**Background**

We supply belt-driven linear axes to machine builders, who fit them into packaging and handling machines. Each axis needs one ready-to-bolt drive: a 400 W AC servo motor with a 5:1 planetary gearbox and a timing pulley. The axes run horizontally, so no holding brake is needed.

**Goals**

- Pull the belt with 380 N continuously at 1 m/s, and with 1,160 N at peak. Reach 1.5 m/s at light load.
- Keep backlash at the output under 10 arcmin, because the axis reverses at every index move.
- Report at least 100,000 positions per motor turn.
- Need no regreasing in service.
- Let the motor or the gearbox be replaced separately.

**Constraints**

- Volume is 5,000 a year. This is a middle-priced product: cost matters, but not ahead of accuracy.
- The machine plate has a 70 mm H7 hole and four M5 screws on a 90 mm circle. The unit is mounted with its pulley fitted, so the pulley must pass through that hole.
- The belt is HTD 5M, 15 mm wide. The output shaft needs an M6 thread in its end for our puller.
- Room is 50 mm in front of the plate's mounting face and 225 mm behind it, inside a 95 mm square centred on the shaft, leads excepted. Mass is at most 3.6 kg.
- Motor and gearbox meet at the common 60 mm motor face: shaft 14 h6, 30 mm long; pilot 50 mm; four screws on a 70 mm circle.
- Our drives are of the 220 V class and give 2.6 A continuously and 7.8 A at peak. The unit has two leads at least 250 mm long, ending in our four-way power plug and nine-way encoder plug.
- Air is at 0 to 40 °C, with dust and splashed water. The body must meet IP65; the plugs lie in a closed duct.

The designer's answer:

### From belt pull to motor torque

At 5:1, a motor speed of 3,000 rpm gives 600 rpm at the output, so 1 m/s needs 100 mm of belt a turn: 20 teeth of 5 mm. With 24 teeth the continuous pull would fall to about 320 N. With 18, the belt would run at 0.9 m/s.

A 400 W motor at 3,000 rpm gives 1.27 N·m. With 97% assumed in the gears, the output has 1.27 × 5 × 0.97 = 6.2 N·m, which is 387 N at the belt's 15.9 mm pitch radius. The peak of 3.82 N·m becomes 18.5 N·m and 1,160 N.

### Carrying the belt pull in a short nose

The belt runs 29.5 mm in front of the mounting face. Carrier and output shaft are one piece of 42CrMo4, held by a 6005 bearing in the nose and a 6805 behind the planets, 37.5 mm apart. At peak pull the front bearing carries 1,160 × 66 / 37.5 = 2.0 kN, plus its share of belt pretension. Two bearings side by side in the nose, 12 mm apart, would put 3.9 kN on the front one. The shaft's bending moment at the front bearing is 33 N·m, or about 22 MPa in its 25 mm section.

### Fitting the gears between the screws

M5 heads on a 90 mm circle leave a radius of 40.75 mm for the barrel, so it is 80 mm across. The housing screws sit on a 70 mm circle, and their holes begin 64.5 mm across. A separate ring gear in an aluminium housing would need about 3 mm of steel outside its 59.1 mm tooth roots, which already runs into those holes. The ring teeth are therefore cut directly in a steel middle housing.

Teeth of module 0.6 fit: sun 24, three planets 36, ring 96, giving 1 + 96/24 = 5. At peak each planet loads the sun with 3,820 / (3 × 7.2) = 177 N. Sun and planets are 16MnCr5, hobbed and case-hardened. The ring is broached 42CrMo4 at 30 HRC; its flank pressure is about 300 MPa by estimate. Spur teeth suit a straight broach, at the price of more noise than helical ones.

Each planet runs on 14 needles without a cage, and two pressed thrust washers shut them in.

### Joining the motor without play

A keyed joint is simple, but 0.03 mm of key play at a 7 mm radius adds 2.9 arcmin at the output, which would break the backlash limit. Instead a slit collet grips the shaft by friction, closed by a collar with one M4 screw. Its grip is estimated at 19 N·m against 3.82, still to be tested. The screw is reached through a plugged port in the adapter. The input hub has its own 6905 bearing, which fixes it along the axis and holds it while the motor is off.

### A pulley with little metal under its teeth

The tooth grooves are 26.4 mm across their floors, over a 19 mm bore. A normal 6 × 6 key would leave 0.9 mm above its keyway; a low 6 × 4 key leaves 2.1 mm. At peak it carries 1,950 N on 17.5 × 2.0 mm, or 56 MPa. Retaining compound takes up the play, and two set screws bear on sunk flats. The pulley is cut from toothed 6061 bar, with stamped flanges staked on.

### Winding the motor for the given drive

Twelve wound teeth face ten poles. Each coil has 88 turns of 0.4 mm wire, and each phase has two parallel paths of two coils. That gives about 0.49 N·m/A, so 2.6 A and 7.8 A give the rated and peak torque. Copper loss at rated current is 3 × 2.6² × 1.55 = 31 W with cold coils, and more when they are warm.

Ten poles mean 417 Hz at 5,000 rpm, so the stator uses 0.35 mm electrical steel; 0.5 mm sheet of the same steel would double its eddy loss. The rotor's flux is steady, and 0.5 mm DC01 serves there. Its two magnet rows are set 3° apart.

Only a shrink fit keeps the stator from turning. Its rim is ground to 56.1 mm js6 and the frame bored to 56 mm H6: 0.07 to 0.11 mm of interference. At an estimated 100 °C the aluminium outgrows the steel by 11 × 10⁻⁶ × 56 × 80 = 0.05 mm, so at least 0.02 mm remains. That presses about 1.8 MPa and, at an assumed friction of 0.1, holds about 40 N·m against 3.82.

### Counting finely on a small disc

A disc of 1,024 lines counted at its edges gives only 4,096 positions. The receiver's two sine signals are therefore interpolated 128 times: 131,072 a turn. Two dowels locate the encoder board, and a moulded body holds it so that disc and mask are 0.5 mm apart as drawn; what length tolerances and heat change is still to be worked out.

### Keeping water out and leads in

Lip seals close both shafts. O-rings close the motor's joints, and sealant those of the gearbox. The power lead leaves forward from a cover on the frame, with a gasket, a grommet and a crimped clamp behind two ribs. The cover's screw holes go through the frame's wall outside the gasket, so threadlocker seals them. Its earth core has its own screw in the frame. The encoder lead leaves sideways, with a tie inside the cap as its stop.

### Making 5,000 a year

The output housing, adapter and shields are turned and milled from 6061, since their bearing seats and spigots need cutting in any case. Die casting could save metal on the shields but needs tools; it deserves a quote. The frame is a sawn 6063 extrusion, bored from one end. Laminations run to hundreds of thousands a year and justify dies. The rear cap, covers and tooth insulators are moulded in PBT-GF30, the encoder body in PPS-GF40. Bearings, needles, seals, magnets, screws and plugs are bought.

### Assembly and service

The carrier, with its planets, goes into the output housing. The ring is turned into mesh and pinned, then the adapter with hub and sun closes the gearbox under four screws. The motor is built separately. It slides into the collet without its key and is bolted down, and the clamp screw is tightened through the port. Key and pulley follow, and the leads get their plugs last. To change a motor, the port is opened, the clamp loosened and four screws removed. The bonded pulley needs its set screws out, then heat and the M6 puller.

### Check against the brief

- Belt pull: 387 N continuous and 1,160 N peak by calculation. Both rest on the assumed 97%, with little to spare: the peak needs 96.7%. Seal drag and saturation must be added to the sum before release, and pull and heating at 400 W in 40 °C air are to be tested. A shortfall needs a longer stack.
- Belt speed: met, 1.0 m/s rated and 1.67 m/s at 5,000 motor rpm, against 1.5; the motor then induces about 148 V of the drive's 220.
- Backlash: 5.7 arcmin in the meshes and 1.9 on the needles, 7.6 as drawn. Tooth errors add to this, and the limit of 10 leaves them 2.4, so their tolerances must be set to fit and it is to be tested.
- Positions: 131,072 by calculation; the interpolation is to be tested.
- No regreasing: greased for life; life is to be tested.
- Separate replacement: met at the 60 mm motor face, with shaft 14 h6 by 30, pilot 50 and screws on 70.
- Plate, belt and puller thread: met, with a 70 mm pilot, holes on 90 mm, 16 mm for the belt and M6 by 13 mm; the pulley's 35 mm flanges pass the 70 mm hole.
- Room: met, 45 of 50 mm in front and 200.7 of 225 mm behind. The power cover reaches 42.8 mm from the axis, against 47.5.
- Mass: met by estimate, 3.2 of 3.6 kg.
- Leads and plugs: met, about 300 mm against 250.
- IP65: to be tested, for the body only; the plugs are unsealed.
- Cost: not costed.

The tightest place is the frame's 2 mm wall. At 0 °C and the greatest interference it carries about 0.122 / 56 × 69,000 = 150 MPa, close to the 170 MPa yield of 6063-T6. That is a mean: the lobes stretch less, so the thin wall carries more and may yield. This stays open until the stress is calculated round the true section; if too high, the frame needs a stronger alloy. Without a brake, the unit cannot hold a vertical load when power fails.

design.py (build123d, millimetres) builds the pieces and their assembly, and ends with product, the parts list, where each made piece names the folder of its shop programs. Its other words: bodies: what moves as one, the first standing still; joins: how the copies of a body hold; joints: a tree, each at 0 in the pose drawn; flexible: thin and springy; couples: gears, screws, belts and cables; cables: drawn only; order: each copy with the way it comes from, and how far; show: about six seconds of the product at work; stands: false if it is held, hung or bolted down; mounted: what a wall, door or bench holds; part_of: the larger machine; in_place: wound, tied or threaded where it sits; yearly: how many are made in a year; spec: the ratings, loads, sizes and flows of such a product; drives: what moves each axis; tools: tool points with their payload; tolerances: datums, sizes and fits that matter, by piece. Part 1 of 3:

FILE: design.py
"""Geared servo axis: 400 W AC servo motor, 5:1 planetary gearbox of size 80, and timing pulley.

Round pieces are built about their own z, which points to the encoder; their -x is the side of the leads.
A station is a distance behind the gearbox's mounting face; a size named *_AT is one behind the motor's face.
"""
from functools import cache
from math import acos, copysign, cos, degrees, hypot, pi, radians, sin, tan

from build123d import *


# ---- Standard sizes
PITCH = {2.5: 0.45, 3: 0.5, 4: 0.7, 5: 0.8, 6: 1.0, 10: 1.5}
TAP_DRILL = {2.5: 2.05, 3: 2.5, 4: 3.3, 5: 4.2, 6: 5.0, 10: 8.5}
CLEARANCE = {2.5: 2.9, 3: 3.4, 4: 4.5, 5: 5.5, 6: 6.6}
BEARINGS = {"6005": (25, 47, 12), "6805": (25, 37, 7), "6905": (25, 42, 9), "6202": (15, 35, 11), "6000": (10, 26, 8)}
SEAT_FIT, SLIP_FIT, SPIGOT_FIT, PRESS_FIT = 0.01, 0.02, 0.04, 0.04  # on the shaft: k5 over, h7 under, f7 under, s6 over
PIN_FIT = 0.02  # pins are this much over their reamed holes; bearing seats are H7, so that each outer ring slides in and can float
SHRINK_FIT = 0.1  # the stator's rim is ground to js6 and the frame bored to H6, so that the frame still grips when it is hot
LEAD_IN, EDGE_BREAK = 0.5, 0.3
CORD, GROOVE_WIDTH, GROOVE_DEPTH, GROOVE_LAND = 1, 1.3, 0.8, 0.8  # O-rings between turned faces
THICK_CORD, THICK_GROOVE_WIDTH, THICK_GROOVE_DEPTH = 1.5, 2, 1.15  # O-rings at the moulded cap and on the motor's face

# ---- Gearbox stations
CENTRE_HEIGHT = 40
SHAFT_END, PULLEY_SHOULDER = -45, -20
RING_FRONT, RING_REAR, MOTOR_FACE = 11, 30.5, 70
FRONT_BEARING, REAR_BEARING, HUB_BEARING = -7, 33, 43
CLAMP_STATION = 59.5

# ---- Output housing
BARREL_D = 80
FLANGE_SQUARE, FLANGE_CORNER_D, FLANGE_T, FLANGE_NECK_D = 80, 102, 9, 79.6
MOUNT_PCD, MOUNT_SCREW = 90, 5  # an ISO 4762 M5 head passes the barrel by 0.75
PILOT_D, PILOT_H, NOSE_D, NOSE_H, NOSE_CHAMFER = 70, 4, 62, 14.5, 1.5
SEAL_D, SEAL_W, SEAL_WEB_D = 40, 5, 38
CARRIER_ROOM_D = 57
REGISTER_D, REGISTER_DEPTH, REGISTER_H, REGISTER_BORE = 62, 2, 1.8, 59.6
CASE_PCD, CASE_SCREW, CASE_SCREW_L, CASE_SCREW_ANGLE = 70, 5, 35, 60
CASE_THREAD, CASE_DRILLED = 8.7, 9.9
DOWEL_D, DOWEL_L, DOWEL_ANGLE, DOWEL_REAMED, DOWEL_DRILLED = 4, 30, 225, 6, 7.5

# ---- Gears: 1 + 96 / 24 = 5
MODULE, PRESSURE_ANGLE, TOOTH_LEAD_IN = 0.6, 20, 0.8
TOOTH_THINNING, NEEDLE_PLAY = 0.015, 0.01  # 5.7 arcmin in the two meshes and 1.9 on the needles: 7.6 at the output
SUN_TEETH, PLANET_TEETH, RING_TEETH, PLANETS = 24, 36, 96, 3
RATIO = 1 + RING_TEETH / SUN_TEETH
PLANET_R = MODULE * (SUN_TEETH + PLANET_TEETH) / 2
PLANET_W, THRUST_RECESS_D, THRUST_RECESS = 14, 14, 1  # a thrust washer is pressed to the floor of a ground recess in each face, and shuts the needles in
PIN_D, PIN_NOSE_D = 7, 5  # the nose finds the washers and needles, and its shoulder stops the pin
NEEDLE_D, NEEDLE_L, NEEDLES = 2, 11.8, 14  # DIN 5402-3, a full set
PLANET_BORE = PIN_D + PIN_FIT + 2 * NEEDLE_D + NEEDLE_PLAY
THRUST_D, THRUST_BORE, THRUST_T = THRUST_RECESS_D + PIN_FIT, 7.2, 1.5
SUN_W, SUN_SHANK_D, SUN_SHANK_L = 16, 12, 10.5

# ---- Carrier and output shaft
OUTPUT_D, OUTPUT_CHAMFER, JOURNAL_D, SHOULDER_D = 19, 1.5, 25, 28
END_SCREW, END_THREAD, END_DRILLED, END_SINK_D = 6, 13, 16, 7.6
CAGE_D, CAGE_FRONT, CAGE_REAR, CAGE_BORE, CAGE_FLOOR = 54, 6, 32, 20, 10.5
WINDOW_FRONT, WINDOW_H, WINDOW_W, WINDOW_R, WINDOW_FLOOR = 12, 15.3, 29, 4.5, 4.5  # a planet with its washers has 0.3 of end play
WAIST_D = 52.6  # its flanks are the windows' lead-ins
KEY_W, KEY_H, KEY_L, KEY_SEAT, KEY_RISE = 6, 4, 18, 2.5, 1.6  # DIN 6885-3 low key with square ends: 19 MPa on the pulley at rated torque, 56 at peak
KEYWAY_R, KEYWAY_LAND, SET_FLAT_W, SET_FLAT_R = 1.3, 0.2, 5, 9
KEY_STATION = PULLEY_SHOULDER - KEYWAY_LAND - KEYWAY_R - KEY_L / 2
OUTPUT_ANGLE = 45
SHIM_D, SHIM_BORE, SHIM_T = 36.9, 30, 0.5

# ---- Pulley: HTD 5M, for a 15 mm belt
PULLEY_TEETH, BELT_PITCH, PULLEY_D, PULLEY_W = 20, 5, 30.7, 16
PULLEY_GROOVE_W, PULLEY_GROOVE_DEPTH, PULLEY_TIP_R = 3.2, 2.15, 0.45
CHEEK_D, CHEEK_FLAT_D, CHEEK_BORE, CHEEK_T, CHEEK_FLARE = 35, 30, 26, 1, 15
STAKE_D, STAKE_H = 26.8, 0.5
SET_SCREW, SET_SCREW_L, SET_SCREW_ANGLES = 4, 4, (180, 270)  # each bears on a sunk flat of the shaft
PULLEY_L = PULLEY_W + 2 * (CHEEK_T + STAKE_H)
BELT_STATION = PULLEY_SHOULDER - PULLEY_L / 2

# ---- Motor adapter, input hub and clamp
ADAPTER_PLATE, ADAPTER_CORNER_R, SCALLOP_W = 8, 6, 10
ADAPTER_WEB_D, CLAMP_ROOM_D = 32, 42.6
RECESS_D, RECESS_DEPTH = 50.06, 4  # E8 for the motor's pilot, so that the collet centres the motor
FACE_RING_BORE = 53  # the O-ring that closes the clamp's room
BORE_CLIP_D, BORE_CLIP_B, BORE_CLIP_T, BORE_CLIP_GROOVE = 43.2, 2.3, 1.5, 1.6  # snap ring SB 42 without lugs, 2.9 clear of the hub circlip's
MOTOR_SCREW, MOTOR_SCREW_L, MOTOR_THREAD, MOTOR_DRILLED = 5, 20, 13, 16
LOCK_WASHER_D, LOCK_WASHER_T = 8.8, 1.6  # DIN 7980
PORT_SCREW, PORT_PLUG_L, CLAMP_OFFSET = 10, 8, 12
PORT_THREAD, PORT_DRILLED = 10.5, 20  # the thread ends before the plug could reach the collar
HUB_NOSE_D, HUB_FLANGE_D, HUB_FLANGE_T, COLLET_D, COLLET_SLIT, COLLET_DEPTH = 19, 29, 2, 17, 1, 25
HUB_CLIP_D, HUB_CLIP_B, HUB_CLIP_LUG, HUB_CLIP_T, HUB_CLIP_GROOVE = 23.9, 3, 4.4, 1.2, 1.3  # DIN 471-25
COLLAR_D, COLLAR_W, COLLAR_SLIT, COLLAR_FLAT = 36, 9, 1.5, 15.5  # 1.5 clear of the motor's boss
COLLAR_PIN_D, COLLAR_PIN_L, COLLET_HOLE_D = 2, 8, 2.3  # flush with the flat, the pin's tip keeps the collar on the collet, slit over slit
CLAMP_SCREW, CLAMP_SCREW_L, CLAMP_SEAT, CLAMP_SEAT_D = 4, 16, 5, 7.4
COLLAR_HOLE_D, COLLAR_HOLE_R, COLLAR_HOLE_ANGLE = 4.6, 13.5, 260  # balances the screw's counterbore

# ---- Motor housing; the face has a 50 h7 pilot and four holes on 70
MOTOR_SQUARE, MOTOR_L, MOTOR_PCD, MOTOR_PILOT_D, MOTOR_PILOT_H, MOTOR_FLANGE_T = 60, 130.7, 70, 50, 3, 7.5
MOTOR_CORNER_R, FLAT_W, LOBE_R, RELIEF_R = 5.25, 40, 3, 1.3
FRAME_AT, REAR_SHIELD_AT, CAP_AT = MOTOR_FLANGE_T, 92.5, 96.5
BOSS_D, BOSS_H, SEAL_SEAT_D, SEAL_STOP_D = 29, 4.5, 25, 23
SEAL_SEAT_DEPTH = 4
TIE_SCREW, TIE_SCREW_L, CAP_SCREW_L, TIE_SCREW_SPOT = 3, 12, 40, (FLAT_W / 2 - LOBE_R, MOTOR_SQUARE / 2 - LOBE_R)
TIE_SEAT_AT, TIE_POCKET_W, TIE_THREAD, TIE_DRILLED = 4.3, 6.2, 10, 12.5
NOTCH_R, MOUTH_NOTCH_H, CAP_SEAT_AT = 3.3, 4.5, 124.5
STATOR_D, WIRE_ROOM_D, SPIGOT_BORE, SPIGOT_H = 56, 53, 47, 3.2
FRONT_BEARING_AT, REAR_BEARING_AT = 1, 84.5
PLATE_PCD, PLATE_SCREW, PLATE_SCREW_L, PLATE_SEAT_D, PLATE_SCREW_ANGLE = 42, 2.5, 14, 5.5, 60
PLATE_D, PLATE_BORE, PLATE_T = 48, 30.5, 2.5
REAR_HUB_D, REAR_HOLE_D = 32, 14
WAVE_GAP, WAVE_FREE, WAVE_STRIP, WAVE_BORE = 1.8, 3, 0.3, 20  # 45 N; widths, lengths and heat open the gap by 0.6 at most, which leaves half
CAP_SPIGOT_D, CAP_SPIGOT_H, CAP_GROOVE_D, CAP_GROOVE_LAND, CAP_RING_BORE = 52.7, 4.2, 50.7, 1, 50.5  # 0.3 of play in the moulded bore, 22% squeeze
CAP_DRAFT, NOTCH_DRAFT, CAP_EDGE_R = 1.2, 3, 0.8
CAP_WALL, CAP_BORE, LOBE_CORING_R, LOBE_CORING = 2.2, 53.1, 1.3, [(27.4, 17.1), (24.9, 15.8), (27.4, 10.9)]
CAP_RIB_W, CAP_RIB_FACE = 4.2, 21.8

# ---- Stator and rotor: twelve teeth, ten poles
# A phase is two paths of two coils: 176 turns round 0.29 mWb give 0.49 N m/A and 1.55 ohm, with copper in 54% of the winding's room.
TURNS, WIRE_D, COIL_OHMS = 88, 0.4, 1.55
STACK_AT, STACK_L, ROTOR_SHEET_T = 22.5, 51, 0.5
STATOR_SHEET_T, STATOR_NOTCH_D, STATOR_NOTCH_ANGLE = 0.35, 2, 90  # the notch clocks the pack on its fixtures
SLOTS, STATOR_BORE, TOOTH_W, SHOE_BACK, YOKE_FACE, SLOT_MOUTH = 12, 30, 4.2, 16, 24.8, 2
SLOT_PITCH, FIRST_TOOTH = 360 / SLOTS, 15
LINER_T, LINER_PLAY, LINER_OVERHANG, PHASE_GAP = 0.25, 0.02, 2.3, 0.6  # 2.5 of creepage from wire to core
BRIDGE_H, BRIDGE_WALL, BOBBIN_H, BOBBIN_T, BOBBIN_WIDTHS = 3, 1, 7, 0.95, (6, 11)
TONGUE_W, TONGUE_H, RING_NOTCH_W, RING_NOTCH_R = 2.7, 1.5, 2.9, 24.3  # the insulators' tongues centre and clock the connection ring
TAIL_R, TAIL_HOLE = 20.3, 0.6
RING_BOARD_D, RING_BOARD_BORE, BOARD_T = 52, 28, 1.6
PHASE_PAD_R, PHASE_PAD_HOLE, PHASE_PAD_ANGLES = 22.9, 1.3, {"U": 150, "V": 210, "W": 240}  # 2.5 from the frame
POLES, CORE_D, CORE_BORE, RIB_W, RIB_H = 10, 23.4, 14, 0.8, 0.5
CORE_KEYWAY_W, CORE_KEYWAY_FLOOR, TAB_PLAY = 3, 6, 0.1
MAGNET_T, MAGNET_EDGE_T, MAGNET_ARC, ROW_OFFSET, BAND_T = 2.7, 2, 31, 3, 0.2
BALANCE_D, BALANCE_T, BALANCE_PCD, BALANCE_HOLE, BALANCE_HOLES = 28, 3, 23, 2, 10  # holes take balancing putty
STATOR_SHEETS, PACK_SHEETS = int(STACK_L / STATOR_SHEET_T), round(STACK_L / 2 / ROTOR_SHEET_T)
STATOR_L = STATOR_SHEETS * STATOR_SHEET_T
STATOR_AT = STACK_AT + STACK_L - STATOR_L  # the pack's rear face lies on the frame's shoulder

# ---- Motor shaft: 14 h6 by 30, keyway 5 by 20; the key is taken out for the collet
MOTOR_SHAFT_D, MOTOR_SHAFT_OUT, MOTOR_KEY_W, MOTOR_KEY_L, MOTOR_KEY_SEAT = 14, 30, 5, 20, 3
SHAFT_SCREW, SHAFT_THREAD, SHAFT_DRILLED = 4, 15, 18
ROTOR_COLLAR_D, ROTOR_NECK_D, STUB_D, STUB_AT, STUB_END_AT = 19, 13, 8, 94, 104
STUB_THREAD, STUB_DRILLED = 8, 10.5
STUB_KEYWAY_W, STUB_KEYWAY_L, STUB_KEYWAY_FLOOR = 1.55, 5, 2.9
SHAFT_CLIP_D, SHAFT_CLIP_B, SHAFT_CLIP_LUG, SHAFT_CLIP_T, SHAFT_CLIP_GROOVE = 14.3, 2.2, 3.6, 1, 1.1  # DIN 471-15

# ---- Encoder, measured from the rear shield's back
ENCODER_PCD, ENCODER_SCREW, ENCODER_SCREW_L, POST_D = 36, 3, 20, 6.6
BODY_D, BODY_BASE, BODY_HOLE_D, BODY_BORE, BOARD_SEAT, BOARD_RIM = 46.8, 2, 16, 42.6, 13.8, 1.2  # leaves 0.5 between disc and mask
BODY_DRAFT = 0.7  # the body is widest at the board's seat, where it is parted and gated, clear of the rear shield
GUIDE_D, GUIDE_L, GUIDE_PCD, GUIDE_ANGLE, GUIDE_REAMED, GUIDE_DRILLED = 3, 20, 37, 150, 4, 5  # two dowels in the rear shield locate body and board
GUIDE_BODY_HOLE, GUIDE_BOARD_HOLE = 3.2, 3.05
BOARD_D, BOARD_BORE, BOARD_HOLE = 44, 9, 3.2
TRACK_R, TRACK_ANGLE, EMITTER_D, EMITTER_H, SOCKET_D, SOCKET_H, SOCKET_SLOT = 12, 60, 4.7, 4.3, 7.6, 2.8, 2.4
EMITTER_LEAD_L, EMITTER_LEAD_H, EMITTER_PAD_R, EMITTER_PAD_PITCH, EMITTER_PAD_HOLE = 4.5, 0.6, 19.1, 2, 1
POST_BASE, POST_POCKET, POST_PIN, POST_L, POST_SOCKET = (2, 4, 1.5), 0.8, 0.5, 16.5, (2.5, 4.2, 2.7)  # the emitter's header and its socket
DISC_D, DISC_BORE, DISC_T, DISC_SEAT = 28, 10, 1, 10
DISC_HUB_D, DISC_HUB_FRONT, DISC_FLANGE_D, DISC_FLANGE_T, HUB_SCREW_L = 14, 1.5, 16, 2, 10
HUB_PIN_D, HUB_PIN_L, HUB_PIN_H = 1.5, 4, 4.5  # flush with the hub, its tip lies in the stub's keyway
RECEIVER, MASK, HEADER, INNER_PLUG = (5, 6, 1.8), (4, 4, 0.5), (2.9, 7, 4.25), (1.9, 6, 5.3)
HEADER_R, HEADER_FLOOR = 13, 1  # JST SH, 1 mm pitch

# ---- Cable outlets and leads
POWER_COVER_AT, POWER_COVER, COVER_WALL, COVER_DRAFT, COVER_EDGE_R = 65.3, (25.6, 24, 12.8), 1.6, 4.5, 0.6
POWER_SCREW, POWER_SCREW_L, POWER_SCREW_AT, POWER_SCREW_SPAN, POWER_SEAT, POWER_SEAT_D = 3, 12, 79, 16.8, 8.8, 6.4
GASKET_T, GASKET_GAP, FOOT_D, POWER_BOSS_D = 1, 0.8, 5.4, 8.4
KEEPER_T, KEEPER_GAP, KEEPER_PLAY = 1.2, 6.6, 0.3  # ribs between the grommet's flange and the lead's clamp
CRIMP_BORE, CRIMP_T, CRIMP_W, CRIMP_SPAN, EAR_H = 5.3, 0.5, 5, 11, 2.4  # the clamp sinks 0.35 into the jacket and holds about 160 N
FIN_Y, FIN_PLAY = 5, 0.2  # two fins over the clamp's ears brace the ribs and stop a twist
POWER_LEAD_D, POWER_LEAD_H, GROMMET_W, GROMMET_FLANGE = 6, 5.4, 8, 1.5
WIRE_HOLE_D, WIRE_HOLE_AT, CORE_WIRE_D = 6, 85.7, 1.3
BUSH_BORE, BUSH_L, BUSH_GRIP, BUSH_BARB_D, BUSH_FLANGE_D, BUSH_FLANGE_T = 4.8, 4.7, 3.75, 6.6, 6.8, 0.6
EARTH_SCREW_L, LUG_D, LUG_T, LUG_REACH, LUG_BARREL_H, LUG_ANGLE = 4, 5.5, 0.6, 5.6, 3.2, 225
STAR_D, STAR_BORE, STAR_T = 6, 3.2, 0.4  # DIN 6798 A
SIGNAL_COVER_AT, SIGNAL_COVER = 122, (15.2, 22, 7.5)
SIGNAL_SCREW, SIGNAL_SCREW_L, SIGNAL_SCREW_AT, SIGNAL_SCREW_SPAN, SIGNAL_SEAT, SIGNAL_SEAT_D = 2.5, 10, 117.8, 15.6, 5, 5.4
SIGNAL_THREAD, SIGNAL_DRILLED = 5.8, 6.6
SIGNAL_LEAD_D, SIGNAL_LEAD_AT = 5.5, 123
SIGNAL_HOLE_D, GLAND_D, GLAND_H, SIGNAL_JACKET_R = 6, 9, 5.8, 22
SLEEVE_D, SLEEVE_BORE, SLEEVE_SQUEEZE = 7.9, 5.1, 1  # the encoder grommet
TIE_W, TIE_T, TIE_SPAN = 2.5, 0.9, 5.8
PLUG_PITCH, TOWER = 4.2, 3.6
POWER_PLUG, POWER_TOWER_L, GRIP_RIBS, GRIP_RIB_PITCH, GRIP_RIB_R = (10.4, 9.6, 10), 9.6, 4, 1.2, 0.3
SIGNAL_PLUG, SIGNAL_TOWER_L, PLUG_GRIP = (14, 14, 14), 10.5, 2
SHELL_W, SHELL_L, SHELL_T, SHELL_NECK_T, SHELL_NECK_L, SHELL_SLOPE_L = 19, 20, 9, 6.1, 8, 6
SHELL_SCREW, SHELL_SCREW_L, SHELL_SCREW_SPAN, SHELL_SEAT = 2.5, 10, 12, 3.9

RING_L, ADAPTER_L, FRAME_L = RING_REAR - RING_FRONT, MOTOR_FACE - RING_REAR, REAR_SHIELD_AT - FRAME_AT
REAR_SHIELD_T, CAP_L = CAP_AT - REAR_SHIELD_AT, MOTOR_L - CAP_AT
CARRIER_END = REAR_BEARING + BEARINGS["6805"][2]
HUB_FRONT, COLLAR_FRONT = WINDOW_FRONT + SUN_W, CLAMP_STATION - COLLAR_W / 2
PLATE_AT = FRONT_BEARING_AT + BEARINGS["6202"][2]
PLATE_SEAT_AT = PLATE_AT + PLATE_T - PLATE_SCREW_L
RING_BOARD_AT = STACK_AT + STACK_L + BOBBIN_H
KEEPER_FRONT = COVER_WALL + GROMMET_FLANGE + KEEPER_PLAY
CRIMP_FRONT = KEEPER_FRONT + KEEPER_T + FIN_PLAY
JACKET_IN = CRIMP_FRONT + CRIMP_W + 1
UP, DOWN = (Align.CENTER, Align.CENTER, Align.MIN), (Align.CENTER, Align.CENTER, Align.MAX)


# ---- Sketches and features that several pieces share
def polar(radius, angle):
    return radius * cos(radians(angle)), radius * sin(radians(angle))


def circle_of(pcd, count, first=0):
    return [polar(pcd / 2, first + 360 * k / count) for k in range(count)]


def pinwheel(x, y):
    return [(x, y), (-y, x), (-x, -y), (y, -x)]


MOUNT_HOLES, MOTOR_HOLES = circle_of(MOUNT_PCD, 4, 45), circle_of(MOTOR_PCD, 4, 45)
CASE_HOLES, DOWEL_SPOT = circle_of(CASE_PCD, 4, CASE_SCREW_ANGLE), polar(CASE_PCD / 2, DOWEL_ANGLE)
TIE_HOLES, CAP_HOLES = pinwheel(*TIE_SCREW_SPOT), pinwheel(*TIE_SCREW_SPOT[::-1])
PLATE_HOLES, ENCODER_HOLES = circle_of(PLATE_PCD, 3, PLATE_SCREW_ANGLE), circle_of(ENCODER_PCD, 3)
PIN_HOLES, TAIL_HOLES = circle_of(2 * PLANET_R, PLANETS), circle_of(2 * TAIL_R, 2 * SLOTS, SLOT_PITCH / 4)
GUIDE_HOLES = circle_of(GUIDE_PCD, 2, GUIDE_ANGLE)
TEETH_ANGLES = [FIRST_TOOTH + k * SLOT_PITCH for k in range(SLOTS)]
EMITTER_PADS = [tuple(Vector(EMITTER_PAD_R, side * EMITTER_PAD_PITCH / 2).rotate(Axis.Z, TRACK_ANGLE))[:2] for side in (-1, 1)]


def chamfered(corners):
    """(diameter, z) points of a turned outline; a third number in a corner is its chamfer."""
    points = []
    for k, (d, z, *chamfer) in enumerate(corners):
        if not chamfer:
            points.append((d, z))
            continue
        for near in (corners[k - 1], corners[(k + 1) % len(corners)]):
            share = chamfer[0] / hypot((near[0] - d) / 2, near[1] - z)
            points.append((d + (near[0] - d) * share, z + (near[1] - z) * share))
    return points


def half_section(outside, bore=None):
    """The section of a turned piece; outside and bore are both listed from front to rear."""
    bore = bore or [(0, outside[0][1]), (0, outside[-1][1])]
    with BuildSketch(Plane.XZ) as section:
        Polygon(*[(d / 2, z) for d, z in chamfered(outside + bore[::-1])], align=None)
    return section.sketch


def from_origin(origin, corners):
    return [(d, z - origin, *chamfer) for d, z, *chamfer in corners]


def groove(d, floor_d, z, width):
    return [(d, z), (floor_d, z), (floor_d, z + width), (d, z + width)]


def o_ring_groove(bore, z):
    return groove(bore - SPIGOT_FIT, bore - 2 * GROOVE_DEPTH, z, GROOVE_WIDTH)


def blind_hole(d, depth):
    Cylinder(d / 2, depth, align=DOWN, mode=Mode.SUBTRACT)


def tapped_hole(size, thread, drilled):
    blind_hole(size, thread)
    blind_hole(TAP_DRILL[size], drilled)


def at_front(z, spots):
    """Places on a face that looks to the front."""
    return [Location((x, y, z), (180, 0, 0)) for x, y in spots]


def flank(teeth, thinning, inner, outer, steps=2):
    """(radius, degrees off the tooth's middle) along an involute flank."""
    pitch_r = MODULE * teeth / 2
    base_r = pitch_r * cos(radians(PRESSURE_ANGLE))
    involute = lambda r: tan(acos(base_r / r)) - acos(base_r / r)
    start = max(inner, base_r)
    radii = [start + (outer - start) * k / steps for k in range(steps + 1)]
    return [(r, degrees((pi * MODULE / 2 - thinning) / 2 / pitch_r + involute(pitch_r) - involute(r))) for r in radii]


def gear_outline(teeth, thinning, dedendum=1.25, addendum=1.0):
    """A spur gear with a tooth on +x."""
    root_r, tip_r = MODULE * (teeth / 2 - dedendum), MODULE * (teeth / 2 + addendum)
    side, step = flank(teeth, thinning, root_r, tip_r), 360 / teeth
    below = side[0][0] - root_r
    foot, edges = side[0][1] + degrees(below / 2 / root_r), []
    for k in range(teeth):
        rising, falling = [polar(r, k * step - a) for r, a in side], [polar(r, k * step + a) for r, a in side[::-1]]
        edges += [Edge.make_three_point_arc(*rising), Edge.make_three_point_arc(rising[-1], polar(tip_r, k * step), falling[0]), Edge.make_three_point_arc(*falling)]
        edges.append(Edge.make_three_point_arc(*[polar(root_r, k * step + a) for a in (foot, step / 2, step - foot)]))
        if below > 0:
            edges += [Edge.make_tangent_arc(top, -Vector(top), polar(root_r, k * step + way * foot)) for way, top in ((-1, rising[0]), (1, falling[-1]))]
    return Face(Wire(edges))


@cache
def frame_section(relief_r=RELIEF_R):
    """The motor's square, its corners relieved down to the round wall, between lobes for the tie screws."""
    with BuildSketch() as section:
        Circle(MOTOR_SQUARE / 2)
        Rectangle(MOTOR_SQUARE - LOBE_R, MOTOR_SQUARE - LOBE_R, mode=Mode.INTERSECT)
        with PolarLocations(0, 2, angular_range=180):
            Rectangle(MOTOR_SQUARE, FLAT_W - 2 * LOBE_R)
        with Locations(*TIE_HOLES, *CAP_HOLES):
            Circle(LOBE_R)
        fillet(section.vertices().filter_by(lambda v: abs(hypot(v.X, v.Y) - MOTOR_SQUARE / 2) < 0.01), relief_r)
    return section.sketch


# ---- Gearbox
OUTPUT_HOUSING_OUTSIDE = [
    (NOSE_D, -NOSE_H, NOSE_CHAMFER), (NOSE_D, -PILOT_H), (PILOT_D - SLIP_FIT, -PILOT_H, LEAD_IN), (PILOT_D - SLIP_FIT, 0),
    (FLANGE_CORNER_D, 0, EDGE_BREAK), (FLANGE_CORNER_D, FLANGE_T, EDGE_BREAK), (FLANGE_NECK_D, FLANGE_T), (FLANGE_NECK_D, RING_FRONT, EDGE_BREAK)]
OUTPUT_HOUSING_BORE = [
    (SEAL_D, -NOSE_H, EDGE_BREAK), (SEAL_D, SEAL_W - NOSE_H), (SEAL_WEB_D, SEAL_W - NOSE_H), (SEAL_WEB_D, FRONT_BEARING),
    (BEARINGS["6005"][1], FRONT_BEARING), (BEARINGS["6005"][1], FRONT_BEARING + BEARINGS["6005"][2], LEAD_IN),
    (CARRIER_ROOM_D, FRONT_BEARING + BEARINGS["6005"][2]), (CARRIER_ROOM_D, RING_FRONT - REGISTER_DEPTH),
    (REGISTER_D, RING_FRONT - REGISTER_DEPTH), (REGISTER_D, RING_FRONT, LEAD_IN)]


def make_output_housing():
    with BuildPart() as housing:
        revolve(half_section(OUTPUT_HOUSING_OUTSIDE, OUTPUT_HOUSING_BORE), Axis.Z)
        Box(FLANGE_SQUARE, FLANGE_SQUARE, 4 * NOSE_H, mode=Mode.INTERSECT)
        with Locations(*at_front(0, MOUNT_HOLES), *[(x, y, FLANGE_T) for x, y in MOUNT_HOLES]):
            CounterSinkHole(CLEARANCE[MOUNT_SCREW] / 2, CLEARANCE[MOUNT_SCREW] / 2 + EDGE_BREAK, FLANGE_T, 90)
        with Locations((0, 0, RING_FRONT)):
            with Locations(*CASE_HOLES):
                tapped_hole(CASE_SCREW, CASE_THREAD, CASE_DRILLED)
            with Locations(DOWEL_SPOT):
                blind_hole(DOWEL_D, DOWEL_REAMED)
                blind_hole(DOWEL_D - 0.2, DOWEL_DRILLED)
    return housing.part


RING_TIP_D = MODULE * (RING_TEETH - 2)
RING_OUTSIDE = [
    (REGISTER_D - SPIGOT_FIT, -REGISTER_H, EDGE_BREAK), (REGISTER_D - SPIGOT_FIT, 0), (BARREL_D, 0, EDGE_BREAK),
    (BARREL_D, RING_L, EDGE_BREAK), (REGISTER_D - SPIGOT_FIT, RING_L), (REGISTER_D - SPIGOT_FIT, RING_L + REGISTER_H, EDGE_BREAK)]
RING_BORE = [
    (REGISTER_BORE, -REGISTER_H), (REGISTER_BORE, 0), (RING_TIP_D, 0, TOOTH_LEAD_IN),
    (RING_TIP_D, RING_L, TOOTH_LEAD_IN), (REGISTER_BORE, RING_L), (REGISTER_BORE, RING_L + REGISTER_H)]


def make_ring_housing():
    with BuildPart() as ring:
        revolve(half_section(RING_OUTSIDE, RING_BORE), Axis.Z)
        extrude(gear_outline(RING_TEETH, -TOOTH_THINNING, dedendum=1.25, addendum=1.25), amount=RING_L, dir=(0, 0, 1), mode=Mode.SUBTRACT)
        with Locations(*CASE_HOLES):
            Hole(CLEARANCE[CASE_SCREW] / 2)
        with Locations(DOWEL_SPOT):
            Hole(DOWEL_D / 2)
    return ring.part


ADAPTER_OUTSIDE = [(BARREL_D, 0, EDGE_BREAK), (BARREL_D, ADAPTER_L)]
ADAPTER_BORE = from_origin(RING_REAR, [
    (REGISTER_D, RING_REAR, LEAD_IN), (REGISTER_D, REAR_BEARING), (BEARINGS["6805"][1], REAR_BEARING, LEAD_IN),
    (BEARINGS["6805"][1], CARRIER_END + SHIM_T), (ADAPTER_WEB_D, CARRIER_END + SHIM_T), (ADAPTER_WEB_D, HUB_BEARING), (BEARINGS["6905"][1], HUB_BEARING),
    *groove(BEARINGS["6905"][1], BORE_CLIP_D, HUB_BEARING + BEARINGS["6905"][2], BORE_CLIP_GROOVE), (BEARINGS["6905"][1], COLLAR_FRONT + 0.5),
    (CLAMP_ROOM_D, COLLAR_FRONT + 1.5), (CLAMP_ROOM_D, MOTOR_FACE - RECESS_DEPTH, LEAD_IN), (RECESS_D, MOTOR_FACE - RECESS_DEPTH), (RECESS_D, MOTOR_FACE, LEAD_IN)])
FACE_GROOVE_R = (FACE_RING_BORE + THICK_CORD) / 2


def make_motor_adapter():
    with BuildPart() as adapter:
        revolve(half_section(ADAPTER_OUTSIDE, ADAPTER_BORE), Axis.Z)
        with BuildSketch(Plane.XY.offset(ADAPTER_PLATE)):
            Circle(BARREL_D)
            RectangleRounded(MOTOR_SQUARE, MOTOR_SQUARE, ADAPTER_CORNER_R, mode=Mode.SUBTRACT)
            with Locations(*CASE_HOLES):
                Circle(SCALLOP_W / 2)
        extrude(amount=ADAPTER_L, mode=Mode.SUBTRACT)
        with Locations(*CASE_HOLES):
            Hole(CLEARANCE[CASE_SCREW] / 2)
        with Locations(*[(x, y, ADAPTER_L) for x, y in MOTOR_HOLES]):
            tapped_hole(MOTOR_SCREW, MOTOR_THREAD, MOTOR_DRILLED)
        with BuildSketch(Plane.XY.offset(ADAPTER_L)):
            Circle(FACE_GROOVE_R + THICK_GROOVE_WIDTH / 2)
            Circle(FACE_GROOVE_R - THICK_GROOVE_WIDTH / 2, mode=Mode.SUBTRACT)
        extrude(amount=-THICK_GROOVE_DEPTH, mode=Mode.SUBTRACT)
        with Locations(*at_front(0, [DOWEL_SPOT])):
            blind_hole(DOWEL_D, DOWEL_DRILLED)
        with Locations(Plane((-CLAMP_OFFSET, MOTOR_SQUARE / 2, CLAMP_STATION - RING_REAR), z_dir=(0, 1, 0))):
            tapped_hole(PORT_SCREW, PORT_THREAD, PORT_DRILLED)
    return adapter.part


CARRIER_OUTSIDE = from_origin(SHAFT_END, [
    (OUTPUT_D - SLIP_FIT, SHAFT_END, OUTPUT_CHAMFER), (OUTPUT_D - SLIP_FIT, PULLEY_SHOULDER), (JOURNAL_D + SEAT_FIT, PULLEY_SHOULDER, LEAD_IN),
    (JOURNAL_D + SEAT_FIT, CAGE_FRONT - 1), (SHOULDER_D, CAGE_FRONT - 1), (SHOULDER_D, CAGE_FRONT), (CAGE_D, CAGE_FRONT, LEAD_IN),
    (CAGE_D, CAGE_REAR, LEAD_IN), (SHOULDER_D, CAGE_REAR), (SHOULDER_D, REAR_BEARING), (JOURNAL_D + SEAT_FIT, REAR_BEARING), (JOURNAL_D + SEAT_FIT, CARRIER_END, LEAD_IN)])
CARRIER_BORE = from_origin(SHAFT_END, [
    (END_SINK_D, SHAFT_END), (END_SCREW, SHAFT_END + (END_SINK_D - END_SCREW) / 2), (END_SCREW, SHAFT_END + END_THREAD), (TAP_DRILL[END_SCREW], SHAFT_END + END_THREAD),
    (TAP_DRILL[END_SCREW], SHAFT_END + END_DRILLED), (0, SHAFT_END + END_DRILLED), (0, CAGE_FLOOR), (CAGE_BORE, CAGE_FLOOR), (CAGE_BORE, CARRIER_END, LEAD_IN)])
WINDOW_MIDDLE = WINDOW_FRONT + WINDOW_H / 2
WAIST = from_origin(SHAFT_END, [
    (d, WINDOW_MIDDLE + side * (WINDOW_H / 2 + LEAD_IN - (CAGE_D - d) / 2)) for d, side in ((CAGE_D + 1, -1), (WAIST_D, -1), (WAIST_D, 1), (CAGE_D + 1, 1))])


def make_carrier():
    with BuildPart() as carrier:
        revolve(half_section(CARRIER_OUTSIDE, CARRIER_BORE), Axis.Z)
        revolve(half_section(WAIST[::3], WAIST[1:3]), Axis.Z, mode=Mode.SUBTRACT)
        for k in range(PLANETS):
            with BuildSketch(Plane((*polar(WINDOW_FLOOR, 360 * k / PLANETS), WINDOW_MIDDLE - SHAFT_END), (0, 0, 1), (*polar(1, 360 * k / PLANETS), 0))):
                RectangleRounded(WINDOW_H, WINDOW_W, WINDOW_R)
            extrude(amount=CAGE_D / 2, mode=Mode.SUBTRACT)
        with Locations(*PIN_HOLES):
            Hole(PIN_NOSE_D / 2)
        with Locations(*[(x, y, CAGE_REAR - SHAFT_END) for x, y in PIN_HOLES]):
            blind_hole(PIN_D, CAGE_REAR - WINDOW_MIDDLE)
        with BuildSketch(Plane((OUTPUT_D / 2 - KEY_SEAT, 0, KEY_STATION - SHAFT_END), (0, 0, 1), (1, 0, 0))):
            RectangleRounded(KEY_L + 2 * KEYWAY_R, KEY_W, KEYWAY_R)
        extrude(amount=KEY_H, mode=Mode.SUBTRACT)
        with Locations(*[Location((*polar(SET_FLAT_R, a), BELT_STATION - SHAFT_END), a) for a in SET_SCREW_ANGLES]):
            Box(OUTPUT_D, OUTPUT_D, SET_FLAT_W, align=(Align.MIN, Align.CENTER, Align.CENTER), mode=Mode.SUBTRACT)
    return carrier.part


def gear_blank(teeth, width, over=0):
    """The tip circle, with a lead-in at each end of the teeth."""
    return [(MODULE * (teeth + 2) + 2 * over, z, TOOTH_LEAD_IN + over) for z in (0, width)]


PLANET_INSIDE = [
    (THRUST_RECESS_D, 0, EDGE_BREAK), (THRUST_RECESS_D, THRUST_RECESS), (PLANET_BORE, THRUST_RECESS, EDGE_BREAK),
    (PLANET_BORE, PLANET_W - THRUST_RECESS, EDGE_BREAK), (THRUST_RECESS_D, PLANET_W - THRUST_RECESS), (THRUST_RECESS_D, PLANET_W, EDGE_BREAK)]


def make_planet():
    with BuildPart() as planet:
        extrude(gear_outline(PLANET_TEETH, TOOTH_THINNING), amount=PLANET_W, dir=(0, 0, 1))
        revolve(half_section(gear_blank(PLANET_TEETH, PLANET_W, 1), PLANET_INSIDE), Axis.Z, mode=Mode.INTERSECT)
    return planet.part


SUN_SHANK = [(SUN_SHANK_D + PRESS_FIT, SUN_W), (SUN_SHANK_D + PRESS_FIT, SUN_W + SUN_SHANK_L, LEAD_IN)]


def make_sun():
    with BuildPart() as sun:
        extrude(gear_outline(SUN_TEETH, TOOTH_THINNING), amount=SUN_W, dir=(0, 0, 1))
        revolve(half_section(gear_blank(SUN_TEETH, SUN_W, 1)), Axis.Z, mode=Mode.INTERSECT)
        revolve(half_section(SUN_SHANK), Axis.Z)
    return sun.part


PIN_OUTSIDE = from_origin(CAGE_FRONT, [
    (PIN_NOSE_D + PIN_FIT, CAGE_FRONT, LEAD_IN), (PIN_NOSE_D + PIN_FIT, WINDOW_FRONT), (PIN_D + PIN_FIT, WINDOW_FRONT, LEAD_IN), (PIN_D + PIN_FIT, CAGE_REAR, LEAD_IN)])


def make_planet_pin():
    with BuildPart() as pin:
        revolve(half_section(PIN_OUTSIDE), Axis.Z)
    return pin.part


def make_washer(outside, bore, thickness):
    with BuildPart() as washer:
        with BuildSketch():
            Circle(outside / 2)
            Circle(bore / 2, mode=Mode.SUBTRACT)
        extrude(amount=thickness)
    return washer.part


def make_thrust_washer():
    return make_washer(THRUST_D, THRUST_BORE, THRUST_T)


HUB_L = COLLAR_FRONT + COLLAR_W - HUB_FRONT
HUB_OUTSIDE = from_origin(HUB_FRONT, [
    (HUB_NOSE_D, HUB_FRONT, LEAD_IN), (HUB_NOSE_D, HUB_BEARING - HUB_FLANGE_T), (HUB_FLANGE_D, HUB_BEARING - HUB_FLANGE_T, EDGE_BREAK), (HUB_FLANGE_D, HUB_BEARING, EDGE_BREAK),
    (JOURNAL_D + SEAT_FIT, HUB_BEARING), *groove(JOURNAL_D + SEAT_FIT, HUB_CLIP_D, HUB_BEARING + BEARINGS["6905"][2], HUB_CLIP_GROOVE),
    (JOURNAL_D + SEAT_FIT, COLLAR_FRONT, LEAD_IN), (COLLET_D - SLIP_FIT, COLLAR_FRONT), (COLLET_D - SLIP_FIT, COLLAR_FRONT + COLLAR_W, EDGE_BREAK)])
HUB_BORE = [(SUN_SHANK_D, 0, EDGE_BREAK), (SUN_SHANK_D, HUB_L - COLLET_DEPTH), (MOTOR_SHAFT_D, HUB_L - COLLET_DEPTH), (MOTOR_SHAFT_D, HUB_L, LEAD_IN)]
COLLET_SLIT_L = COLLAR_W - 0.5


def make_input_hub():
    with BuildPart() as hub:
        revolve(half_section(HUB_OUTSIDE, HUB_BORE), Axis.Z)
        with Locations(Plane((COLLET_D / 2, 0, CLAMP_STATION - HUB_FRONT), z_dir=(1, 0, 0))):
            blind_hole(COLLET_HOLE_D, COLLET_D / 2)
        with Locations((0, 0, HUB_L)):
            Box(JOURNAL_D, COLLET_SLIT, COLLET_SLIT_L, align=DOWN, mode=Mode.SUBTRACT)
    return hub.part


COLLAR_OUTSIDE = [(COLLAR_D, 0, EDGE_BREAK), (COLLAR_D, COLLAR_W, EDGE_BREAK)]
COLLAR_BORE = [(COLLET_D, 0, LEAD_IN), (COLLET_D, COLLAR_W, LEAD_IN)]
COLLAR_HOLE_SPOT = polar(COLLAR_HOLE_R, COLLAR_HOLE_ANGLE)


def make_clamp_collar():
    """The flat opposite the screw lets the collar bend; it and the hole opposite the counterbore balance it."""
    with BuildPart() as collar:
        revolve(half_section(COLLAR_OUTSIDE, COLLAR_BORE), Axis.Z)
        split(bisect_by=Plane.YZ.offset(COLLAR_FLAT), keep=Keep.BOTTOM)
        Box(COLLAR_D, COLLAR_SLIT, COLLAR_W, align=(Align.MAX, Align.CENTER, Align.MIN), mode=Mode.SUBTRACT)
        with Locations(Plane((-CLAMP_OFFSET, COLLAR_D / 2, COLLAR_W / 2), z_dir=(0, 1, 0))):
            blind_hole(CLAMP_SEAT_D, COLLAR_D / 2 - CLAMP_SEAT)
            blind_hole(CLEARANCE[CLAMP_SCREW], COLLAR_D / 2)
            blind_hole(CLAMP_SCREW, COLLAR_D)
        with Locations(Plane((COLLAR_FLAT, 0, COLLAR_W / 2), z_dir=(1, 0, 0))):
            blind_hole(COLLAR_PIN_D, COLLAR_FLAT)
        with Locations(COLLAR_HOLE_SPOT):
            Hole(COLLAR_HOLE_D / 2)
    return collar.part


def pulley_section():
    """Round grooves that run into the rim through a tip radius; one groove lies on +x."""
    groove_r, rim_r, step = PULLEY_GROOVE_W / 2, PULLEY_D / 2, 360 / PULLEY_TEETH
    groove_at, tip_at = rim_r - PULLEY_GROOVE_DEPTH + groove_r, rim_r - PULLEY_TIP_R
    angle = degrees(acos((groove_at**2 + tip_at**2 - (groove_r + PULLEY_TIP_R) ** 2) / (2 * groove_at * tip_at)))
    edges = []
    for k in range(PULLEY_TEETH):
        middle, joints = Vector(polar(groove_at, k * step)), []
        for side in (-1, 1):
            tip = Vector(polar(tip_at, k * step + side * angle))
            joints.append(middle + (tip - middle).normalized() * groove_r)
            rim = tip.normalized() * rim_r
            edges.append(Edge.make_three_point_arc(joints[-1], tip + (joints[-1] + rim - tip * 2).normalized() * PULLEY_TIP_R, rim))
        edges.append(Edge.make_three_point_arc(joints[0], polar(groove_at - groove_r, k * step), joints[1]))
        edges.append(Edge.make_three_point_arc(*[polar(rim_r, k * step + a) for a in (angle, step / 2, step - angle)]))
    return Face(Wire(edges))


CHEEK_SEAT_D = CHEEK_BORE - SPIGOT_FIT
STAKE_BLANK_H = STAKE_H * (STAKE_D**2 - OUTPUT_D**2) / (CHEEK_SEAT_D**2 - OUTPUT_D**2)


def pulley_hub(staked):
    """Outside and bore of the hub; its ends are spread over the flanges by staking."""
    if not staked:
        ends = STAKE_H - STAKE_BLANK_H, PULLEY_L - STAKE_H + STAKE_BLANK_H
        return [(CHEEK_SEAT_D, z) for z in ends], [(OUTPUT_D, z, LEAD_IN) for z in ends]
    return [(STAKE_D, 0), *groove(STAKE_D, CHEEK_SEAT_D, STAKE_H, PULLEY_L - 2 * STAKE_H), (STAKE_D, PULLEY_L)], [(OUTPUT_D, z, LEAD_IN) for z in (0, PULLEY_L)]


def make_pulley(staked=True):
    with BuildPart() as pulley:
        extrude(Plane.XY.offset(STAKE_H + CHEEK_T) * pulley_section(), amount=PULLEY_W, dir=(0, 0, 1))
        Hole(CHEEK_SEAT_D / 2 - 1)
        revolve(half_section(*pulley_hub(staked)), Axis.Z)
        Box(OUTPUT_D / 2 + KEY_RISE, KEY_W, 3 * PULLEY_L, align=(Align.MIN, Align.CENTER, Align.CENTER), mode=Mode.SUBTRACT)
        with Locations(*[Plane((*polar(PULLEY_D / 2 + 1, a), PULLEY_L / 2), z_dir=(*polar(1, a), 0)) for a in SET_SCREW_ANGLES]):
            blind_hole(SET_SCREW, PULLEY_D / 2)
    return pulley.part


CHEEK_RISE = (CHEEK_D - CHEEK_FLAT_D) / 2 * tan(radians(CHEEK_FLARE))


def make_pulley_flange():
    with BuildPart() as flange:
        belt_side = [(CHEEK_BORE, 0), (CHEEK_FLAT_D, 0), (CHEEK_D, CHEEK_RISE)]
        revolve(half_section(belt_side, [(d, z + CHEEK_T) for d, z in belt_side]), Axis.Z)
    return flange.part


# ---- Motor housing
def cone(d, z0, z1, draft):
    """Two corners of a drafted wall that is d across at z0."""
    return [(d, z0), (d + 2 * abs(z1 - z0) * tan(radians(draft)), z1)]


SWING_D = 82  # clears the corners of the motor's square

FRONT_SHIELD_OUTSIDE = [
    (BOSS_D, -BOSS_H, EDGE_BREAK), (BOSS_D, -MOTOR_PILOT_H), (MOTOR_PILOT_D - SLIP_FIT, -MOTOR_PILOT_H, LEAD_IN), (MOTOR_PILOT_D - SLIP_FIT, 0), (SWING_D, 0),
    (SWING_D, FRAME_AT), (STATOR_D - SPIGOT_FIT, FRAME_AT), *o_ring_groove(STATOR_D, FRAME_AT + GROOVE_LAND), (STATOR_D - SPIGOT_FIT, PLATE_AT, LEAD_IN)]
FRONT_SHIELD_BORE = [
    (SEAL_SEAT_D, -BOSS_H, EDGE_BREAK), (SEAL_SEAT_D, SEAL_SEAT_DEPTH - BOSS_H), (SEAL_STOP_D, SEAL_SEAT_DEPTH - BOSS_H),
    (SEAL_STOP_D, FRONT_BEARING_AT), (BEARINGS["6202"][1], FRONT_BEARING_AT), (BEARINGS["6202"][1], PLATE_AT, LEAD_IN)]


def make_front_shield():
    with BuildPart() as shield:
        with BuildSketch(Plane.XY.offset(-BOSS_H)):
            RectangleRounded(MOTOR_SQUARE, MOTOR_SQUARE, MOTOR_CORNER_R)
        extrude(amount=BOSS_H + PLATE_AT)
        revolve(half_section(FRONT_SHIELD_OUTSIDE, FRONT_SHIELD_BORE), Axis.Z, mode=Mode.INTERSECT)
        with BuildSketch():
            with PolarLocations(0, 4):
                with Locations((TIE_SCREW_SPOT[0], TIE_SCREW_SPOT[1] + LOBE_R)):
                    SlotCenterToCenter(2 * LOBE_R, TIE_POCKET_W, rotation=90)
        extrude(amount=TIE_SEAT_AT, mode=Mode.SUBTRACT)
        with Locations(*MOTOR_HOLES):
            Hole(CLEARANCE[MOTOR_SCREW] / 2)
        with Locations(*TIE_HOLES):
            Hole(CLEARANCE[TIE_SCREW] / 2)
        with Locations(*at_front(-MOTOR_PILOT_H, PLATE_HOLES)):
            blind_hole(PLATE_SEAT_D, PLATE_SEAT_AT + MOTOR_PILOT_H)
            Hole(CLEARANCE[PLATE_SCREW] / 2)
    return shield.part


def make_bearing_plate():
    with BuildPart() as plate:
        add(make_washer(PLATE_D, PLATE_BORE, PLATE_T))
        with Locations(*PLATE_HOLES):
            Hole(PLATE_SCREW / 2)
    return plate.part


FRAME_BORE = from_origin(FRAME_AT, [(STATOR_D, FRAME_AT, LEAD_IN), (STATOR_D, STACK_AT + STACK_L), (WIRE_ROOM_D, STACK_AT + STACK_L), (WIRE_ROOM_D, REAR_SHIELD_AT, LEAD_IN)])
OUTLET_SCREW_SPOTS = [(-MOTOR_SQUARE / 2, y, POWER_SCREW_AT - FRAME_AT) for y in (-POWER_SCREW_SPAN / 2, 0, POWER_SCREW_SPAN / 2)]  # the middle one is the earth's
SIDE_HOLE_DEPTH = 8


def make_frame():
    with BuildPart() as frame:
        extrude(frame_section(), amount=FRAME_L)
        revolve(half_section([(SWING_D, 0), (SWING_D, FRAME_L)], FRAME_BORE), Axis.Z, mode=Mode.INTERSECT)
        with Locations(*at_front(0, TIE_HOLES), *[(x, y, FRAME_L) for x, y in TIE_HOLES + CAP_HOLES]):
            tapped_hole(TIE_SCREW, TIE_THREAD, TIE_DRILLED)
        with Locations(*[Plane(spot, z_dir=(-1, 0, 0)) for spot in OUTLET_SCREW_SPOTS]):
            blind_hole(POWER_SCREW, SIDE_HOLE_DEPTH)
        with Locations(Plane((-MOTOR_SQUARE / 2, 0, WIRE_HOLE_AT - FRAME_AT), z_dir=(-1, 0, 0))):
            blind_hole(WIRE_HOLE_D, SIDE_HOLE_DEPTH)
    return frame.part


REAR_HUB_H = REAR_SHIELD_AT - REAR_BEARING_AT
REAR_SHIELD_OUTSIDE = [
    (REAR_HUB_D, -REAR_HUB_H, EDGE_BREAK), (REAR_HUB_D, -SPIGOT_H), (WIRE_ROOM_D - SPIGOT_FIT, -SPIGOT_H, LEAD_IN), *o_ring_groove(WIRE_ROOM_D, -GROOVE_LAND - GROOVE_WIDTH),
    (WIRE_ROOM_D - SPIGOT_FIT, 0), (SWING_D, 0), (SWING_D, REAR_SHIELD_T), (CAP_SPIGOT_D, REAR_SHIELD_T),
    *groove(CAP_SPIGOT_D, CAP_GROOVE_D, REAR_SHIELD_T + CAP_GROOVE_LAND, THICK_GROOVE_WIDTH), (CAP_SPIGOT_D, REAR_SHIELD_T + CAP_SPIGOT_H, LEAD_IN)]
REAR_SHIELD_BORE = [
    (BEARINGS["6000"][1] + SLIP_FIT, -REAR_HUB_H, LEAD_IN), (BEARINGS["6000"][1] + SLIP_FIT, WAVE_GAP), (REAR_HOLE_D, WAVE_GAP), (REAR_HOLE_D, REAR_SHIELD_T),
    (SPIGOT_BORE, REAR_SHIELD_T), (SPIGOT_BORE, REAR_SHIELD_T + CAP_SPIGOT_H, EDGE_BREAK)]


def make_rear_shield():
    with BuildPart() as shield:
        extrude(frame_section(), amount=REAR_HUB_H + CAP_SPIGOT_H, both=True)
        revolve(half_section(REAR_SHIELD_OUTSIDE, REAR_SHIELD_BORE), Axis.Z, mode=Mode.INTERSECT)
        with Locations(*TIE_HOLES, *CAP_HOLES):
            Hole(CLEARANCE[TIE_SCREW] / 2)
        with Locations(*ENCODER_HOLES):
            Hole(ENCODER_SCREW / 2)
        with Locations(*[(x, y, REAR_SHIELD_T) for x, y in GUIDE_HOLES]):
            blind_hole(GUIDE_D - PIN_FIT, GUIDE_REAMED)
            blind_hole(GUIDE_D - 0.2, GUIDE_DRILLED)
    return shield.part


def screw_notches(spot, z):
    """Room for four screw heads, open to the corner reliefs."""
    with BuildSketch(Plane.XY.offset(z)) as notches:
        with PolarLocations(0, 4):
            with Locations((spot[0] + NOTCH_R, spot[1] + NOTCH_R)):
                RectangleRounded(4 * NOTCH_R, 4 * NOTCH_R, NOTCH_R)
    return notches.sketch


def cap_core():
    """What is hollow from the mouth: the encoder's room, a coring in each lobe, and notches over the rear shield's screws.
    Two ribs in the room keep the holes of the encoder cover's screws blind."""
    with BuildPart() as core:
        revolve(half_section([(CAP_BORE + 2 * LEAD_IN, 0), *cone(CAP_BORE, LEAD_IN, CAP_L - CAP_WALL, -CAP_DRAFT)]), Axis.Z)
        fillet(core.faces().sort_by(Axis.Z)[-1].edges(), CAP_WALL / 2)
        with BuildSketch(Plane.XY.offset(SIGNAL_SCREW_AT - CAP_AT - CAP_RIB_W / 2)):
            with Locations(*[(-CAP_RIB_FACE, side * SIGNAL_SCREW_SPAN / 2) for side in (-1, 1)]):
                RectangleRounded(2 * CAP_RIB_W, CAP_RIB_W, 1, align=(Align.MAX, Align.CENTER))
        extrude(amount=CAP_L, taper=-0.6, mode=Mode.SUBTRACT)
        for corners, top in (([(y, x) for x, y in LOBE_CORING[::-1]], CAP_L), (LOBE_CORING, CAP_SEAT_AT - CAP_AT)):
            with BuildSketch():
                with PolarLocations(0, 4):
                    Polygon(*corners, align=None)
                offset(amount=LOBE_CORING_R)
            extrude(amount=top - CAP_WALL, dir=(0, 0, 1), taper=CAP_DRAFT)
        extrude(screw_notches(TIE_SCREW_SPOT, MOUTH_NOTCH_H), amount=-MOUTH_NOTCH_H, taper=-NOTCH_DRAFT)
    return core.part


def rear_cap_moulding():
    with BuildPart() as moulding:
        extrude(frame_section(), amount=CAP_L, taper=CAP_DRAFT)
        fillet(moulding.faces().sort_by(Axis.Z)[-1].edges(), CAP_EDGE_R)
        extrude(screw_notches(TIE_SCREW_SPOT[::-1], CAP_SEAT_AT - CAP_AT), amount=MOTOR_L - CAP_SEAT_AT, taper=-NOTCH_DRAFT, mode=Mode.SUBTRACT)
        add(cap_core(), mode=Mode.SUBTRACT)
    return moulding.part


def cap_side(at, across=0):
    """A place on the cap's drafted side, with x to the rear and z outward."""
    z, lean = at - CAP_AT, radians(CAP_DRAFT)
    return Plane((-MOTOR_SQUARE / 2 + z * tan(lean), across, z), (sin(lean), 0, cos(lean)), (-cos(lean), 0, sin(lean)))


def make_rear_cap():
    with BuildPart() as cap:
        add(rear_cap_moulding())
        with Locations(*CAP_HOLES):
            Hole(CLEARANCE[TIE_SCREW] / 2)
        with Locations(*[cap_side(SIGNAL_SCREW_AT, side * SIGNAL_SCREW_SPAN / 2) for side in (-1, 1)]):
            tapped_hole(SIGNAL_SCREW, SIGNAL_THREAD, SIGNAL_DRILLED)
        with Locations(cap_side(SIGNAL_LEAD_AT)):
            blind_hole(SIGNAL_HOLE_D, SIDE_HOLE_DEPTH)
    return cap.part


# ---- Stator
def beside_slot_middle(x, gap):
    """A point of the slot that follows the tooth on +x, gap short of the slot's middle line."""
    return x, x * tan(radians(SLOT_PITCH / 2)) - gap


def across_slot(corners):
    """The same corners on the next tooth's side of the slot, in the opposite order."""
    return [tuple(Vector(x, -y).rotate(Axis.Z, SLOT_PITCH))[:2] for x, y in corners[::-1]]


def slot_corners():
    """The slot that follows the tooth on +x: from that tooth's tip round to the next one's."""
    mouth = SLOT_MOUTH / 2 / cos(radians(SLOT_PITCH / 2))
    side = [beside_slot_middle(STATOR_BORE / 2 - 2, mouth), beside_slot_middle(SHOE_BACK, mouth), (SHOE_BACK, TOOTH_W / 2), (YOKE_FACE, TOOTH_W / 2)]
    return [*side, beside_slot_middle(YOKE_FACE, 0), *across_slot(side)]


def make_stator_lamination():
    with BuildPart() as lamination:
        with BuildSketch():
            Circle((STATOR_D + SHRINK_FIT) / 2)
            Circle(STATOR_BORE / 2, mode=Mode.SUBTRACT)
            with PolarLocations(0, SLOTS):
                Polygon(*slot_corners(), align=None, mode=Mode.SUBTRACT)
            with PolarLocations(STATOR_D / 2, 1, STATOR_NOTCH_ANGLE):
                Circle(STATOR_NOTCH_D / 2, mode=Mode.SUBTRACT)
        extrude(amount=STATOR_SHEET_T)
    return lamination.part


COIL_IN, COIL_OUT, COIL_SIDE = SHOE_BACK + LINER_PLAY + LINER_T, YOKE_FACE - LINER_PLAY - LINER_T, TOOTH_W / 2 + LINER_PLAY + LINER_T
BRIDGE_R = BRIDGE_H - LINER_OVERHANG


def liner_face(out):
    """One face of the paper, out from the coils: from the tip of one flap round both coil sides to the tip of the other."""
    gap = PHASE_GAP - out / cos(radians(SLOT_PITCH / 2))
    side = [beside_slot_middle(COIL_OUT - LINER_T, gap), beside_slot_middle(COIL_IN - out, gap), (COIL_IN - out, COIL_SIDE - out), (COIL_OUT + out, COIL_SIDE - out)]
    return [*side, beside_slot_middle(COIL_OUT + out, 0), *across_slot(side)]


def make_slot_liner():
    """Creased paper that lines one slot and stands out of both ends, where it locates the tooth insulators.
    After winding its two flaps are tucked in between the coils: they close the slot's mouth and part the phases."""
    with BuildPart() as liner:
        with BuildSketch():
            Polygon(*liner_face(LINER_T), *liner_face(0)[::-1], align=None)
        extrude(amount=STATOR_L / 2 + LINER_OVERHANG, both=True)
    return liner.part


def make_tooth_insulator():
    """The end of a bobbin: z = 0 lies on the stack, the wire bends over its cored bridge, and its flanges carry the connection ring."""
    with BuildPart() as insulator:
        with BuildSketch(Plane.YZ.offset(SHOE_BACK - BOBBIN_T / 2)) as bridge:
            Rectangle(TOOTH_W, BRIDGE_H, align=(Align.CENTER, Align.MIN))
            fillet(bridge.vertices().group_by(Axis.Y)[-1], BRIDGE_R)
        extrude(amount=YOKE_FACE - SHOE_BACK + BOBBIN_T)
        with BuildSketch():
            for x, width in zip((SHOE_BACK - BOBBIN_T, YOKE_FACE), BOBBIN_WIDTHS):
                with Locations((x, 0)):
                    Rectangle(BOBBIN_T, width, align=(Align.MIN, Align.CENTER))
        extrude(amount=BOBBIN_H, taper=0.6)
        with BuildSketch(Plane.XY.offset(BOBBIN_H)):
            with Locations((YOKE_FACE + BOBBIN_T / 2, 0)):
                Rectangle(BOBBIN_T - 2 * BOBBIN_H * tan(radians(0.6)), TONGUE_W)
        extrude(amount=TONGUE_H, taper=0.6)
        with BuildSketch():
            with Locations(((SHOE_BACK + YOKE_FACE) / 2, 0)):
                RectangleRounded(YOKE_FACE - SHOE_BACK - BRIDGE_WALL, TOOTH_W - 2 * BRIDGE_WALL, BRIDGE_WALL / 2)
        extrude(amount=BRIDGE_H - BRIDGE_WALL, taper=NOTCH_DRAFT, mode=Mode.SUBTRACT)
    return insulator.part
